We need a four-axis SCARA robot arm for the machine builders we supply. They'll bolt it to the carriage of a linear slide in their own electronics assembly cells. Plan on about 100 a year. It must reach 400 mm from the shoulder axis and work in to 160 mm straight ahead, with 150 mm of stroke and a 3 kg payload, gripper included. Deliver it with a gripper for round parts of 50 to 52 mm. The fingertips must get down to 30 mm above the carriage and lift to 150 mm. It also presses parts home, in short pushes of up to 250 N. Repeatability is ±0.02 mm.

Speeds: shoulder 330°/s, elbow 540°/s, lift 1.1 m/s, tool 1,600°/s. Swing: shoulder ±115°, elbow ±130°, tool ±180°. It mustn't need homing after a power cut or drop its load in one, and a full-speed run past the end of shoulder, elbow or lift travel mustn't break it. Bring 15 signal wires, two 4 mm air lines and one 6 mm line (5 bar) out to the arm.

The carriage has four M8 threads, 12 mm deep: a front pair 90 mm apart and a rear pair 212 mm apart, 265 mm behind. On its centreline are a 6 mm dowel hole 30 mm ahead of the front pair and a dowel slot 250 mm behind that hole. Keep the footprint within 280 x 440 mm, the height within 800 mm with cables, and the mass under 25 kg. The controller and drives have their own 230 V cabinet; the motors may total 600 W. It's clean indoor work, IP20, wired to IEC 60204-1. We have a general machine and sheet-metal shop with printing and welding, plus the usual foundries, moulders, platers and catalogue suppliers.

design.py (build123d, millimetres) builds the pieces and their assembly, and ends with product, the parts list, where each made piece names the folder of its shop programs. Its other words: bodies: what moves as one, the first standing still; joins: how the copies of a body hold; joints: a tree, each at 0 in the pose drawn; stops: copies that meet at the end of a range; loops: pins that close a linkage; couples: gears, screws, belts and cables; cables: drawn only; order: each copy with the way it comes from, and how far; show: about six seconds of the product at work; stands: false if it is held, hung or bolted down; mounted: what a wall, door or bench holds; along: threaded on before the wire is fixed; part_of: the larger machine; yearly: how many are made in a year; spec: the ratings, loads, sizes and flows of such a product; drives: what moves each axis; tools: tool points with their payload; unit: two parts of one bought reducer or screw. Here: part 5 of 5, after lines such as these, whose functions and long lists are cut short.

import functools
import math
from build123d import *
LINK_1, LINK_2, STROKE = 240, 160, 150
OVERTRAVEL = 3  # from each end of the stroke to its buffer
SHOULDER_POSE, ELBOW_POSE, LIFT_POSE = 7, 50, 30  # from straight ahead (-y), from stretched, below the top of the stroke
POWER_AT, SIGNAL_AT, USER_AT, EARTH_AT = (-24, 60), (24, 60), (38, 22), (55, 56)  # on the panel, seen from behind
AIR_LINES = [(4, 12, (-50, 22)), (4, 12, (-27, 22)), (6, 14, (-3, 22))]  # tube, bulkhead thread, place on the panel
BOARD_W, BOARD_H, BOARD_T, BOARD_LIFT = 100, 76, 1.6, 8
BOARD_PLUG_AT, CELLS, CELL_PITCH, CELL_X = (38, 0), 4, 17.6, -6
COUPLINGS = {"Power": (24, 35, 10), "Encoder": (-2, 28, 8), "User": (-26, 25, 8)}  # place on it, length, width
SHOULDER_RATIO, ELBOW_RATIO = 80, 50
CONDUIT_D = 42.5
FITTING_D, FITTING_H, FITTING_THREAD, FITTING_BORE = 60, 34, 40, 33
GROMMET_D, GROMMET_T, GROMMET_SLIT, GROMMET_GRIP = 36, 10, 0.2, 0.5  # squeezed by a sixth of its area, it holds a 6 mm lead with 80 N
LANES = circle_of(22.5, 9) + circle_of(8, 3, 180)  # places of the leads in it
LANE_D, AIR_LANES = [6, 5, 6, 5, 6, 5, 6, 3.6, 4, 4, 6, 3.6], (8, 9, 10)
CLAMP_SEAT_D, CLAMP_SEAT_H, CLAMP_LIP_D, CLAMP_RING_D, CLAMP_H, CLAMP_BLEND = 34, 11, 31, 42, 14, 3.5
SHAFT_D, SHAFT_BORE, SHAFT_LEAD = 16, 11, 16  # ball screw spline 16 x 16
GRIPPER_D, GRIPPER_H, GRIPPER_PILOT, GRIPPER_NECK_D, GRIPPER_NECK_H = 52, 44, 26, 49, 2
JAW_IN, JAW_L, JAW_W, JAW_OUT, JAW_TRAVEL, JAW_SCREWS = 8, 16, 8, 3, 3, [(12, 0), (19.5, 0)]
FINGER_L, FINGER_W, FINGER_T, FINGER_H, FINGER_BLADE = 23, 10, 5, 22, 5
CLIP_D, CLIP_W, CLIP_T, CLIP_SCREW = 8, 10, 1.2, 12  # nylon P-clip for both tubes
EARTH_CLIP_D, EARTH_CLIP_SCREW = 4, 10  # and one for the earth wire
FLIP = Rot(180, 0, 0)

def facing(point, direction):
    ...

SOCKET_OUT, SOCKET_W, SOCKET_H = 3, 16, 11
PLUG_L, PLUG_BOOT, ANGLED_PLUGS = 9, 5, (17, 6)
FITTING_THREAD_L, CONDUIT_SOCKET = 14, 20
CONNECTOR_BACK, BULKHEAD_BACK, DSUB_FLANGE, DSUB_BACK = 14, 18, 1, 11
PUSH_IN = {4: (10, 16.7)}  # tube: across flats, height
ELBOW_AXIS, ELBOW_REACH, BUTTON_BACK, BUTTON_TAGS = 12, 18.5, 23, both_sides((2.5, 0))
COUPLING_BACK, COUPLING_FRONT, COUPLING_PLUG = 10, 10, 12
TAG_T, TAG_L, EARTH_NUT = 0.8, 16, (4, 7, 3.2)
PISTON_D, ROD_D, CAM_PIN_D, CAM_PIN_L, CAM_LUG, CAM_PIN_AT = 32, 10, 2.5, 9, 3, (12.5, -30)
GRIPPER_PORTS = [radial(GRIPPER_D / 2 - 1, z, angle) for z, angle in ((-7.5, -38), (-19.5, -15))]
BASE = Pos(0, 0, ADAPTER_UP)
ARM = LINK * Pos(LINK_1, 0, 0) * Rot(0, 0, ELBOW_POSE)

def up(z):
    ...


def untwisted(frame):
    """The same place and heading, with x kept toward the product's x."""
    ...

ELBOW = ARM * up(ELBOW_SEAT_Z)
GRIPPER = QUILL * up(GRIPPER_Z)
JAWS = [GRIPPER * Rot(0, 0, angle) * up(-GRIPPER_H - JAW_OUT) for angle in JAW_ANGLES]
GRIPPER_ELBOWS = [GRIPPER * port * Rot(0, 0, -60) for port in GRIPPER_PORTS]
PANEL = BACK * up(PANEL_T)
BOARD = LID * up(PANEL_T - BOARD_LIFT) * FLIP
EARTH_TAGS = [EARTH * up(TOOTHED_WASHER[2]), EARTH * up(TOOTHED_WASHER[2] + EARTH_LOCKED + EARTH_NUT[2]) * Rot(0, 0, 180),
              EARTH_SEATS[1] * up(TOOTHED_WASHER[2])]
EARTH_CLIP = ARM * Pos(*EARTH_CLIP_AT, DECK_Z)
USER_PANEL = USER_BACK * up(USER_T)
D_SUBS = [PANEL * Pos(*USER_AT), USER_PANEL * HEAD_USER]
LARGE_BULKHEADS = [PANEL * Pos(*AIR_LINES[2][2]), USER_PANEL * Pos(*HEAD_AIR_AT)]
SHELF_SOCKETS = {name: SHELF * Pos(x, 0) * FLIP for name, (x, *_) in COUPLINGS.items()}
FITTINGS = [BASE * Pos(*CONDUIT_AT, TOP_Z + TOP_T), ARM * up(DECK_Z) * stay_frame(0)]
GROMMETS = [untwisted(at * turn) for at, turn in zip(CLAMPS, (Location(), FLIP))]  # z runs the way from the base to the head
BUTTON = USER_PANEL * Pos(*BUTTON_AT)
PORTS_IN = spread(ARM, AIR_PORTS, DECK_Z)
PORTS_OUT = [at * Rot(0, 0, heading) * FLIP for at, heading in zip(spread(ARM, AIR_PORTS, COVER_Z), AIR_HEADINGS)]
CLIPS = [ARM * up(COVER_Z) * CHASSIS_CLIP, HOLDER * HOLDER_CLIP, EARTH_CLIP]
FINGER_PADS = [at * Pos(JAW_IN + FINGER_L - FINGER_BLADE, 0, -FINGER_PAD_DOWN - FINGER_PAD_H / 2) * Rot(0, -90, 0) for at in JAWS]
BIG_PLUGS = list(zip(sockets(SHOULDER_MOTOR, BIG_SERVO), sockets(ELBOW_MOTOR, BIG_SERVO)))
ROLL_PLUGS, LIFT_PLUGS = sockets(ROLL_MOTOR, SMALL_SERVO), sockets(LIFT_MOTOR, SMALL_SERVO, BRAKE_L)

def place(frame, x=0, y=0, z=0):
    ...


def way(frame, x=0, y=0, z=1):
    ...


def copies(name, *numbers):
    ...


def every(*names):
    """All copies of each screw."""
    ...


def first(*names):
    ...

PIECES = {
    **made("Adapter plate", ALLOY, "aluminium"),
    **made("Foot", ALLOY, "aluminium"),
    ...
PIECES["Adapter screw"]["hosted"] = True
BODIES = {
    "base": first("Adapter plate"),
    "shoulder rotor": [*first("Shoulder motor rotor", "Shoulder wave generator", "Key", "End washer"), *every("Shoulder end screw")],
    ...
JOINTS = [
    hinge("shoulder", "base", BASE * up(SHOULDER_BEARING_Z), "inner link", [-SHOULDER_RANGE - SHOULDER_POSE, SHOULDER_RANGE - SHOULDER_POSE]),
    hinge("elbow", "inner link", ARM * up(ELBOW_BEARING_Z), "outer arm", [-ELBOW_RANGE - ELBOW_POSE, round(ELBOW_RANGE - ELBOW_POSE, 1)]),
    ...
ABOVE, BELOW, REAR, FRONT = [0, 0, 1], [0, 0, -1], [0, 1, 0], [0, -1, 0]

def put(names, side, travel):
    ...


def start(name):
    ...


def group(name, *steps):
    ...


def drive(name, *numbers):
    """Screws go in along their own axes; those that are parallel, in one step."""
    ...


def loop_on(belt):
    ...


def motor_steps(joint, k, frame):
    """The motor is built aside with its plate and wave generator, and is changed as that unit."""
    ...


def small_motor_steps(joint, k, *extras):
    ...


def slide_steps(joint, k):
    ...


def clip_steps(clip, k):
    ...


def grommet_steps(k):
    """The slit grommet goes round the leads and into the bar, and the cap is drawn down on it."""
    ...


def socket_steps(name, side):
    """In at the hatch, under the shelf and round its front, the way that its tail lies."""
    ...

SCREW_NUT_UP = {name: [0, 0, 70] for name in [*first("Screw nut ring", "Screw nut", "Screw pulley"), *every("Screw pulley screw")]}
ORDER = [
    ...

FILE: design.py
    *group("chassis", start("Chassis"), group("elbow lug", start("Elbow lug"), put("Elbow lug dowel", ABOVE, 20)), put("@elbow lug", BELOW, 20),
           drive("Elbow lug screw"), *[put(name, ABOVE, 10) for name in ("Toothed washer-2", "Earth terminal-3", "Spring washer-3")],
           drive("Chassis earth screw"), clip_steps("Earth clip", 3),
           put(copies("Small air fitting", 1, 2), ABOVE, 10), put(copies("Chassis air elbow", 1, 2), BELOW, 10), clip_steps("Tube clip-1", 1),
           group("user panel", start("User panel"), put(["User connector-2", "Brake release button", "Large bulkhead-2"], way(USER_PANEL), 30),
                 put(copies("Jack screw", 3, 4), way(USER_PANEL), 15), put("Large bulkhead nut-2", way(USER_PANEL, z=-1), 25)),
           put("@user panel", way(USER_PANEL), 30), drive("User panel screw"),
           put(copies("Bracket dowel", 1, 2), ABOVE, 10), put(copies("Pillar", 1, 2, 3, 4), ABOVE, 15),
           group("axle", start("Cartridge"), put(first("Axle bearing outer ring", "Axle bearing inner ring"), ABOVE, 10),
                 put("Bearing spacer", BELOW, 20),
                 put(["Axle bearing outer ring-2", "Axle bearing inner ring-2"], BELOW, 10), put("Axle", ABOVE, 25),
                 put("Axle washer", BELOW, 10), drive("Axle screw"), put("Axle pulley", ABOVE, 45), drive("Axle set screw")),
           put("@axle", ABOVE, 30), put(copies("Cartridge washer", 1, 2), BELOW, 10), drive("Cartridge screw")),
    *put("@chassis", ABOVE, 50), *drive("Chassis screw"), *put("O-ring-2", ABOVE, 15), *motor_steps("Elbow", 2, ELBOW),
    # The ball screw spline's maker runs the nuts on once, with the spline pulley between them, and they never leave the shaft again.
    *group("quill", [{"put": first("Shaft", "Spline nut", "Spline nut ring")}], put("Spline pulley", ABOVE, 230), drive("Spline pulley screw"),
           put(first("Screw nut", "Screw nut ring"), ABOVE, 210), put("Screw pulley", ABOVE, 170), drive("Screw pulley screw"),
           put("Buffer-2", ABOVE, 30), put("Collar", ABOVE, 20), put("Circlip-2", ABOVE, 10), drive("Collar screw"),
           put("Buffer-1", BELOW, 125), put("Stop washer", BELOW, 115), put("Circlip-1", BELOW, 90)),
    # The unit goes in and out whole, from above. Both belts pass over the shaft's top; the shaft belt passes the screw nut's flange too.
    *put("@quill", ABOVE, 170), *drive("Spline nut screw"), *loop_on("Shaft belt"),
    # The screw nut is spun up the shaft while the wheel goes on and the bracket comes from the front; they leave the same way for a new shaft belt.
    {"put": ["Idler wheel-1"], "path": [[0, 0, 25], way(ARM, 0, -80, 0)], "aside": SCREW_NUT_UP}, *drive("Wheel set screw"),
    {"put": ["Nut bracket-1"], "path": [[0, 0, 25], way(ARM, 100, 0, 0)], "aside": SCREW_NUT_UP},
    *drive("Bracket screw"), *drive("Screw nut screw"), *put("Shroud", BELOW, 150), *drive("Shroud screw"), *drive("Grease port screw"),
    *small_motor_steps("Roll", 1), *loop_on("Motor belt"), *slide_steps("Roll", 1),
    *small_motor_steps("Lift", 2, "Lift brake"), *loop_on("Lift belt"), *slide_steps("Lift", 2),
    *group("portal", start("Left stay"), put("Right stay", way(FITTINGS[1]), 10), put("Conduit fitting-2", way(FITTINGS[1]), 20),
           put("Conduit nut-2", way(FITTINGS[1], z=-1), 15), put("Clamp bar-2", way(FITTINGS[1], 1, 0, 0), 40), drive("Head clamp screw"),
           grommet_steps(2)),
    *put("@portal", ABOVE, 220), *drive("Stay screw"),
    # The harness is made up on the bench, in its conduit, and is clamped and plugged at the head first. The elbow cover goes on over the conduit's
    # free end; then the plugs pass through the base's fitting one by one, and the leads are clamped there through the rear hatch.
    *put("Tower", ABOVE, 240), *drive("Tower screw"), *put("Elbow cover", ABOVE, 300), *drive("Cover screw"), *grommet_steps(1),
    *socket_steps("Power", 1), *socket_steps("Encoder", -1), *socket_steps("User", -1), *put(first(*[f"{name} harness plug" for name in COUPLINGS]), BELOW, 10),
    *group("panel", start("Rear panel"), put(copies("Clinch nut", 1, 2, 3, 4), FRONT, 10),
           put([*first("Power connector", "Encoder connector", "User connector", "Large bulkhead"), *copies("Small bulkhead", 1, 2)], REAR, 25),
           put([*first("Power connector nut", "Encoder connector nut", "Large bulkhead nut"), *copies("Small bulkhead nut", 1, 2)], FRONT, 25),
           put("Nut plate", FRONT, 15), put(copies("Jack screw", 1, 2), REAR, 15),
           drive("Earth screw"), put("Toothed washer-1", FRONT, 18),
           *[put(f"{name}-{k}", FRONT, 18) for k in (1, 2) for name in ("Earth terminal", "Spring washer", "Earth nut")]),
    *put("@panel", REAR, 30), *drive("Panel screw"),
    *group("batteries", start("Battery lid"), put(copies("Standoff", 1, 2, 3, 4), REAR, 12), put("Battery board", FRONT, 10), drive("Board screw")),
    *put("@batteries", REAR, 30), *drive("Lid screw"),
    *group("gripper", [{"put": ["Gripper body-1", "Gripper piston-1", *copies("Gripper jaw", 1, 2, 3)]}],
           *[put(f"Gripper fitting-{k}", way(GRIPPER * port), 25) for k, port in enumerate(GRIPPER_PORTS, 1)],
           put(copies("Finger", 1, 2, 3), BELOW, 10), drive("Finger screw"),
           *[put(f"Finger pad-{k}", way(at), 5) for k, at in enumerate(FINGER_PADS, 1)],
           put("Press plate", BELOW, 30), put("Tool holder", ABOVE, 10), drive("Gripper screw"), clip_steps("Tube clip-2", 2)),
    *put("@gripper", BELOW, 40), *drive("Holder set screw"), *drive("Holder clamp screw"),
]


# ---- Harness
# The controller has its own cabinet (200 to 230 V, 5 A), with the fuses, the four servo drives, the stop button and safe torque off; its cables end at the rear panel.
# Motors: 200 V three-phase from a drive each, through the power connector and a 4 x 0.75 mm2 lead with its earth core; shoulder and elbow 1.55 A (4.7 A peak), lift and roll 0.9 A (2.7 A peak).
# Brake: 24 V 0.3 A from the controller's brake output, on two more cores of the lift's lead; the release button switches constant 24 V onto it.
# Encoders: 5 V 0.1 A and a data pair each from the drives, through the encoder connector; 3.6 V backup from the battery board, one cell each, behind a diode and 150 ohms.
# User: 15 cores, 24 V 1 A, from D-sub to D-sub; two 4 mm and one 6 mm air line at 5 bar, the first two to the gripper, from a valve in the cell.
# All leads of the conduit are clamped just inside each fitting, so that its pull and twist reach no plug.
# They plug into three sockets on the shelf in the base; the sockets' tails, the shoulder motor's two leads, the air lines and the earth have service loops.
# Earth: 1.5 mm2 from the power connector to the panel's screw, and on through the conduit to a clip and a screw on the chassis' bare seat.
# The conduit hangs free between its ends, and the gripper's tubes between their clips; the points between are no fixings and only shape their loops

CONDUIT_WAY = [("base", (14, 168, 348), (0.3, -0.5, 0.8)), ("base", (43, 83, 428), (0.2, -0.74, 0.64)),
               ("inner link", (68, -18, 511), (0.1, -0.68, 0.72)),
               ("inner link", (66, -88, 620), (-0.12, -0.45, 0.88)), ("outer arm", (33, -157, 682), (-0.3, -0.95, -0.1))]


def stop_at(body, frame, z=0, sign=1):
    return [body, place(frame, z=z), way(frame, z=sign)]


def conduit_way(lane, depth):
    """From the base's fitting to the head's; depth is measured from their seats."""
    between = [(body, facing(place(BASE, *at), heading)) for body, at, heading in CONDUIT_WAY]
    stations = [("base", FITTINGS[0] * up(depth)), *between, ("outer arm", FITTINGS[1] * up(depth) * FLIP)]
    return [stop_at(body, untwisted(frame) * Pos(*lane)) for body, frame in stations]


def clamped_way(lane):
    """Straight through the base's clamp and fitting, along the conduit, and straight through the head's."""
    return [stop_at("base", GROMMETS[0] * Pos(*lane), -2 * CLAMP_H), *conduit_way(lane, 0), stop_at("outer arm", GROMMETS[1] * Pos(*lane), GROMMET_T / 2)]


def in_arm(*points):
    return [["outer arm", place(ARM, *at)] for at in points]


def in_base(*points):
    return [["base", place(BASE, *at)] for at in points]


def lead(diameter, finish, *path):
    return {"d": diameter, "finish": finish, "through": list(path)}


def riser(lane, finish, source, *head):
    return lead(LANE_D[lane], finish, *source, *clamped_way(LANES[lane]), *head)


def from_shelf(name, along, across=0):
    """Down out of a harness plug, and round toward the conduit."""
    x = COUPLINGS[name][0] + across
    return [stop_at("base", SHELF_SOCKETS[name] * Pos(across, -along), COUPLING_FRONT + COUPLING_PLUG),
            *in_base((0.5 * x, 147 + along / 2, 140 + along))]


def tail(name, diameter, finish, source, side):
    """From a connector of the panel, through a loop that lets the panel be laid aside, to its socket on the shelf."""
    x = COUPLINGS[name][0]
    loop = [(x + side * out, y, z) for out, y, z in ((26, 160, 162), (37, 151, 93), (22, 112, 67), (27, 59, 105), (0, 56, 200), (0, 83, 225))]
    return lead(diameter, finish, source, *in_base(*loop), stop_at("base", SHELF_SOCKETS[name], -COUPLING_BACK))


def button_wire(side, finish):
    """The two share a lane."""
    (x, y), tag = LANES[7], BUTTON_TAGS[side > 0]
    return lead(1.7, finish, *from_shelf("Power", 15.5, 2 * side), *clamped_way((x + 0.9 * side, y)),
                *in_arm((14 - side, 26, 520), (14 - side, 42, 450)), stop_at("outer arm", BUTTON * Pos(*tag), -BUTTON_BACK))


def from_panel(at, depth, dx=0, dy=0):
    return stop_at("base", PANEL * Pos(at[0] + dx, at[1] + dy), -depth, -1)


def from_power(dx, dy):
    return from_panel(POWER_AT, CONNECTOR_BACK, dx, dy)


def from_signal(dx, dy):
    return from_panel(SIGNAL_AT, CONNECTOR_BACK, dx, dy)


def into_plug(body, frame, reach=None):
    if reach:
        return stop_at(body, frame * up(reach) * Rot(0, 90, 0), SOCKET_H / 2 + PLUG_BOOT, -1)
    return stop_at(body, frame, PLUG_L + PLUG_BOOT, -1)


def at_tag(body, k, sign=1):
    return stop_at(body, EARTH_TAGS[k] * Pos(TAG_L, 0, 2.2) * Rot(0, 90, 0), sign=sign)


def air_line(k, finish, lane, *bends):
    tube, _, at = AIR_LINES[k]
    x, end = -at[0], stop_at("outer arm", PORTS_IN[k], PUSH_IN[tube][1], -1) if tube == 4 else stop_at("outer arm", LARGE_BULKHEADS[1], -BULKHEAD_BACK)
    loop = [(x, 197, 139), (x, 170, 97), (0.75 * x, 132, 98), (x / 2, 134, 134)]
    return riser(lane, finish, [from_panel(at, BULKHEAD_BACK), *in_base(*loop)], *in_arm(*bends), end)


def elbow_mouth(frame):
    return frame * up(ELBOW_AXIS) * Rot(0, 90, 0)


def tool_tube(k, finish):
    """The first clip leads it out above the inner link, to drop beside the shaft where the folded link doesn't reach"""
    drop, lane = 4.5 * (1 - k), CLIP_D / 2 + CLIP_T + 2 * (1 - 2 * k)
    slack = [(150, 15, 284), (174, 17, 279), (187, 19, 265), (173, 21, 252), (159, 24, 265), (176, 27, 273), (196, 8, 264), (189, -18, 251)]
    return lead(4, finish, stop_at("outer arm", elbow_mouth(PORTS_OUT[k]), ELBOW_REACH), stop_at("outer arm", CLIPS[0] * up(lane) * Rot(90, 0, 0)),
                *in_arm((108, 11, 336 - drop), (127, 6, 307 - drop)), *[["shaft", place(ARM, x, y, z - drop)] for x, y, z in slack],
                stop_at("shaft", CLIPS[1] * up(CLIP_D + 2 * CLIP_T - lane) * Rot(-90, 0, 0)),
                *[["shaft", place(ARM, *at)] for at in ((126, -32, 240 - drop), (120, -42, 210 - drop), (150, -52, 182 - 2 * drop))],
                stop_at("shaft", elbow_mouth(GRIPPER_ELBOWS[k]), ELBOW_REACH, -1))


POWER, SIGNAL, GREEN, BLUE, BLACK = "#d9731c rubber", "#2f7d3c rubber", "#9acd32 rubber", "#2f7fe0 plastic", "black plastic"
CABLES = [
    lead(CONDUIT_D, BLACK, *conduit_way((0, 0), FITTING_H - CONDUIT_SOCKET)),
    lead(6, POWER, from_power(0, -10), *in_base((18, 180, 160), (15, 180, 85), (12, 160, 35), (10, 100, 25), (5, 56, 60)),
         into_plug("base", BIG_PLUGS[0][0], ANGLED_PLUGS[0])),
    lead(5, SIGNAL, from_signal(0, -7), *in_base((-36, 185, 160), (-38, 180, 85), (-12, 160, 35), (-10, 90, 25), (-5, 45, 55)),
         into_plug("base", BIG_PLUGS[1][0], ANGLED_PLUGS[1])),
    tail("Power", 8, POWER, from_power(0, 4), 1), tail("Encoder", 7, SIGNAL, from_signal(0, 5), -1),
    tail("User", 6, "grey rubber", from_panel(USER_AT, DSUB_BACK), -1),
    riser(2, POWER, from_shelf("Power", -12), *in_arm((10, -14, 520), (-36, -8, 501)), into_plug("outer arm", BIG_PLUGS[0][1], ANGLED_PLUGS[0])),
    riser(6, POWER, from_shelf("Power", -3), *in_arm((1, 6, 515)), into_plug("outer arm", ROLL_PLUGS[0])),
    riser(4, POWER, from_shelf("Power", 7), *in_arm((19, -18, 533), (37, -16, 538), (50, -5, 556)), into_plug("outer arm", LIFT_PLUGS[0])),
    riser(1, SIGNAL, from_shelf("Encoder", -9), *in_arm((14, 12, 524), (-26, 11, 510)), into_plug("outer arm", BIG_PLUGS[1][1], ANGLED_PLUGS[1])),
    riser(5, SIGNAL, from_shelf("Encoder", 0), into_plug("outer arm", ROLL_PLUGS[1])),
    riser(3, SIGNAL, from_shelf("Encoder", 9), *in_arm((25, -6, 537), (43, 4, 547), (50, 4, 569)), into_plug("outer arm", LIFT_PLUGS[1])),
    riser(0, "grey rubber", from_shelf("User", 0), *in_arm((23, 22, 516), (25, 39, 470), (24, 44, 420)), stop_at("outer arm", D_SUBS[1], -DSUB_BACK)),
    button_wire(-1, "red rubber"), button_wire(1, "white rubber"),
    air_line(0, BLUE, 8, (26, 28, 516), (42, 41, 450)), air_line(1, BLACK, 9, (22, 32, 516), (35, 51, 450)),
    air_line(2, BLUE, 10, (6, 26, 520), (4, 38, 470), (3, 42, 412)),
    lead(4, BLACK, stop_at("base", BOARD * Pos(*BOARD_PLUG_AT), BOARD_T + 7), *in_base((-30, 180, 130)), [*from_signal(0, 0)[:2], REAR]),
    lead(LANE_D[11], GREEN, from_power(8, -5), *in_base((-20, 190, 162), (-52, 208, 155)), at_tag("base", 0, -1)),
    riser(11, GREEN, [at_tag("base", 1), *in_base((-56, 219, 224), (-58, 205, 226), (-60, 193, 205), (-45, 175, 135), (-15, 170, 130))],
          *in_arm((14, -26, 516), (-30, -40, 470), (-50, -44, 430), (-53, -57, 388)),
          stop_at("outer arm", EARTH_CLIP * Pos(0, -CLIP_W / 2, EARTH_CLIP_D / 2 + CLIP_T) * Rot(-90, 0, 0)), at_tag("outer arm", 2, -1)),
    tool_tube(0, BLUE), tool_tube(1, BLACK),
]


def moves(seconds, **joints):
    return {"move": joints, "seconds": seconds}


product = {
    "name": "Four-axis SCARA robot, 400 mm reach",
    "yearly": 100,
    "part_of": "assembly cell, on its linear slide",
    "stands": False,
    "mounted": ["Adapter plate-1", *every("Adapter screw")],
    "pieces": PIECES,
    "bodies": BODIES,
    "joins": [
        *[[dowel, "Base shell-1", "press"] for dowel in copies("Shell dowel", 1, 2, 3, 4)],
        *[[dowel, "Chassis-1", "press"] for dowel in copies("Bracket dowel", 1, 2)],
        *[[dowel, "Adapter plate-1", "press"] for name in ("Carriage dowel", "Foot dowel") for dowel in copies(name, 1, 2)],
        *[[dowel, "Top plate-1", "press"] for dowel in copies("Stop bar dowel", 1, 2)],
        ["Hub dowel-1", "Shoulder hub-1", "press"], ["Hub dowel-2", "Elbow hub-1", "press"],
        ["Chassis dowel-1", "Elbow housing-1", "press"], ["Elbow seal-1", "Elbow housing-1", "press"],
        *[[f"{joint} lug dowel-1", f"{joint} lug-1", "press"] for joint in ("Shoulder", "Elbow")],
        *[[pad, "Shoulder lug-1", "glue"] for pad in copies("Shoulder bumper", 1, 2)],
        *[[pad, "Stop block-1", "glue"] for pad in copies("Elbow bumper", 1, 2)],
        ["Link lid-1", "Inner link-1", "glue"],
        *[[f"{name} socket-1", "Socket shelf-1", "snap"] for name in COUPLINGS],
        *[[nut, "Rear panel-1", "press"] for nut in copies("Clinch nut", 1, 2, 3, 4)],
        *[[standoff, "Battery lid-1", "press"] for standoff in copies("Standoff", 1, 2, 3, 4)],
        ["Axle bearing outer ring-1", "Cartridge-1", "press"],
        ["Collar-1", "Shaft-1", "clamp"], ["Tool holder-1", "Shaft-1", "clamp"],
        ["Buffer-1", "Spline nut-1", "glue"], ["Stop washer-1", "Buffer-1", "glue"], ["Buffer-2", "Collar-1", "glue"],
        *[[f"Finger pad-{k}", f"Finger-{k}", "glue"] for k in (1, 2, 3)],
        ["Press plate-1", "Gripper body-1", "glue"],
        *[[f"Grommet-{k}", f"Clamp {half}-{k}", "clamp"] for k in (1, 2) for half in ("bar", "cap")],
    ],
    "joints": JOINTS,
    "stops": [
        {"joint": "lift", "at": LIFT_POSE + OVERTRAVEL, "between": ["Circlip-1", "Stop washer-1"]},
        {"joint": "lift", "at": LIFT_POSE - STROKE - OVERTRAVEL, "between": ["Buffer-2", "Screw pulley-1"]},
    ],
    "couples": [
        {"follows": "shoulder rotor", "drive": "shoulder", "ratio": -SHOULDER_RATIO,
         "between": first("Shoulder wave generator", "Shoulder flexspline"), "unit": True},
        {"follows": "elbow rotor", "drive": "elbow", "ratio": ELBOW_RATIO, "between": first("Elbow wave generator", "Elbow flexspline"),
         "unit": True},
        {"follows": "axle", "drive": "roll", "between": first("Axle pulley", "Spline pulley"), "belt": "Shaft belt-1"},
        {"follows": "roll rotor", "drive": "axle", "between": first("Roll motor pulley", "Idler wheel"), "belt": "Motor belt-1"},
        {"follows": "screw nut", "drive": "lift", "ratio": -360 / SHAFT_LEAD, "between": first("Screw nut", "Shaft"), "unit": True},
        {"follows": "lift rotor", "drive": "screw nut", "between": first("Lift motor pulley", "Screw pulley"), "belt": "Lift belt-1"},
    ],
    "loops": [{"type": "slot", "between": ["piston", f"jaw {k}"], "at": place(jaw, CAM_PIN_AT[0], 0, CAM_PIN_AT[1] + GRIPPER_H + JAW_OUT),
               "axis": way(jaw, 0, 1, 0), "along": way(jaw, math.sqrt(0.5), 0, math.sqrt(0.5))}
              for k, jaw in enumerate(JAWS, 1)],
    "drives": [
        {"joint": "shoulder", "by": first("Shoulder motor stator", "Shoulder motor rotor"), "rated": 34, "peak": 74, "speed": 375},
        {"joint": "elbow", "by": first("Elbow motor stator", "Elbow motor rotor"), "rated": 24, "peak": 56, "speed": 600},
        {"joint": "lift", "by": first("Lift motor stator", "Lift motor rotor"), "rated": 100, "peak": 250, "speed": 1250, "brake": True,
         "with": "roll"},
        # The drive's current limit holds the roll to its peak, in a jam too, which both belts carry; its motor and gearing alone would give 15 N m.
        {"joint": "roll", "by": first("Roll motor stator", "Roll motor rotor"), "rated": 1.6, "peak": 4.6, "speed": 1875},
        # The gripper's force is that of its three jaws together, at 5 bar.
        {"joint": "grip", "by": first("Gripper body", "Gripper piston"), "rated": 225, "peak": 225, "speed": 30},
    ],
    "tools": [{"on": "Gripper body-1", "at": place(JAWS[0], z=-FINGER_H / 2), "payload_kg": 3}],
    "cables": CABLES,
    "order": ORDER,
    "show": [
        moves(0.5, lift=26, grip=JAW_TRAVEL), moves(1.1, shoulder=-42, elbow=-15, roll=-60), moves(0.6, lift=-110), moves(0.3, grip=0),
        moves(0.6, lift=26),
        moves(1.4, shoulder=35, elbow=25, roll=90), moves(0.6, lift=-90), moves(0.3, grip=JAW_TRAVEL),
        moves(1, shoulder=0, elbow=0, roll=0, lift=0, grip=0),
    ],
    "spec": {
        "grams": 16000 + 2750 + 520,
        "volts": 230, "watts": 600, "ip": 20,
        "flows": [{"of": "air", "bar": 5, "in": place(inlet, z=10), "out": place(outlet, z=10), "bore": 2}
                  for inlet, outlet in [*zip(PORTS_IN, map(elbow_mouth, PORTS_OUT)), (LARGE_BULKHEADS[1] * FLIP, LARGE_BULKHEADS[1])]],
        "loads": [{"on": "Shaft-1", "newtons": 250, "way": [0, 0, 1], "at": place(GRIPPER)}],
    },
}
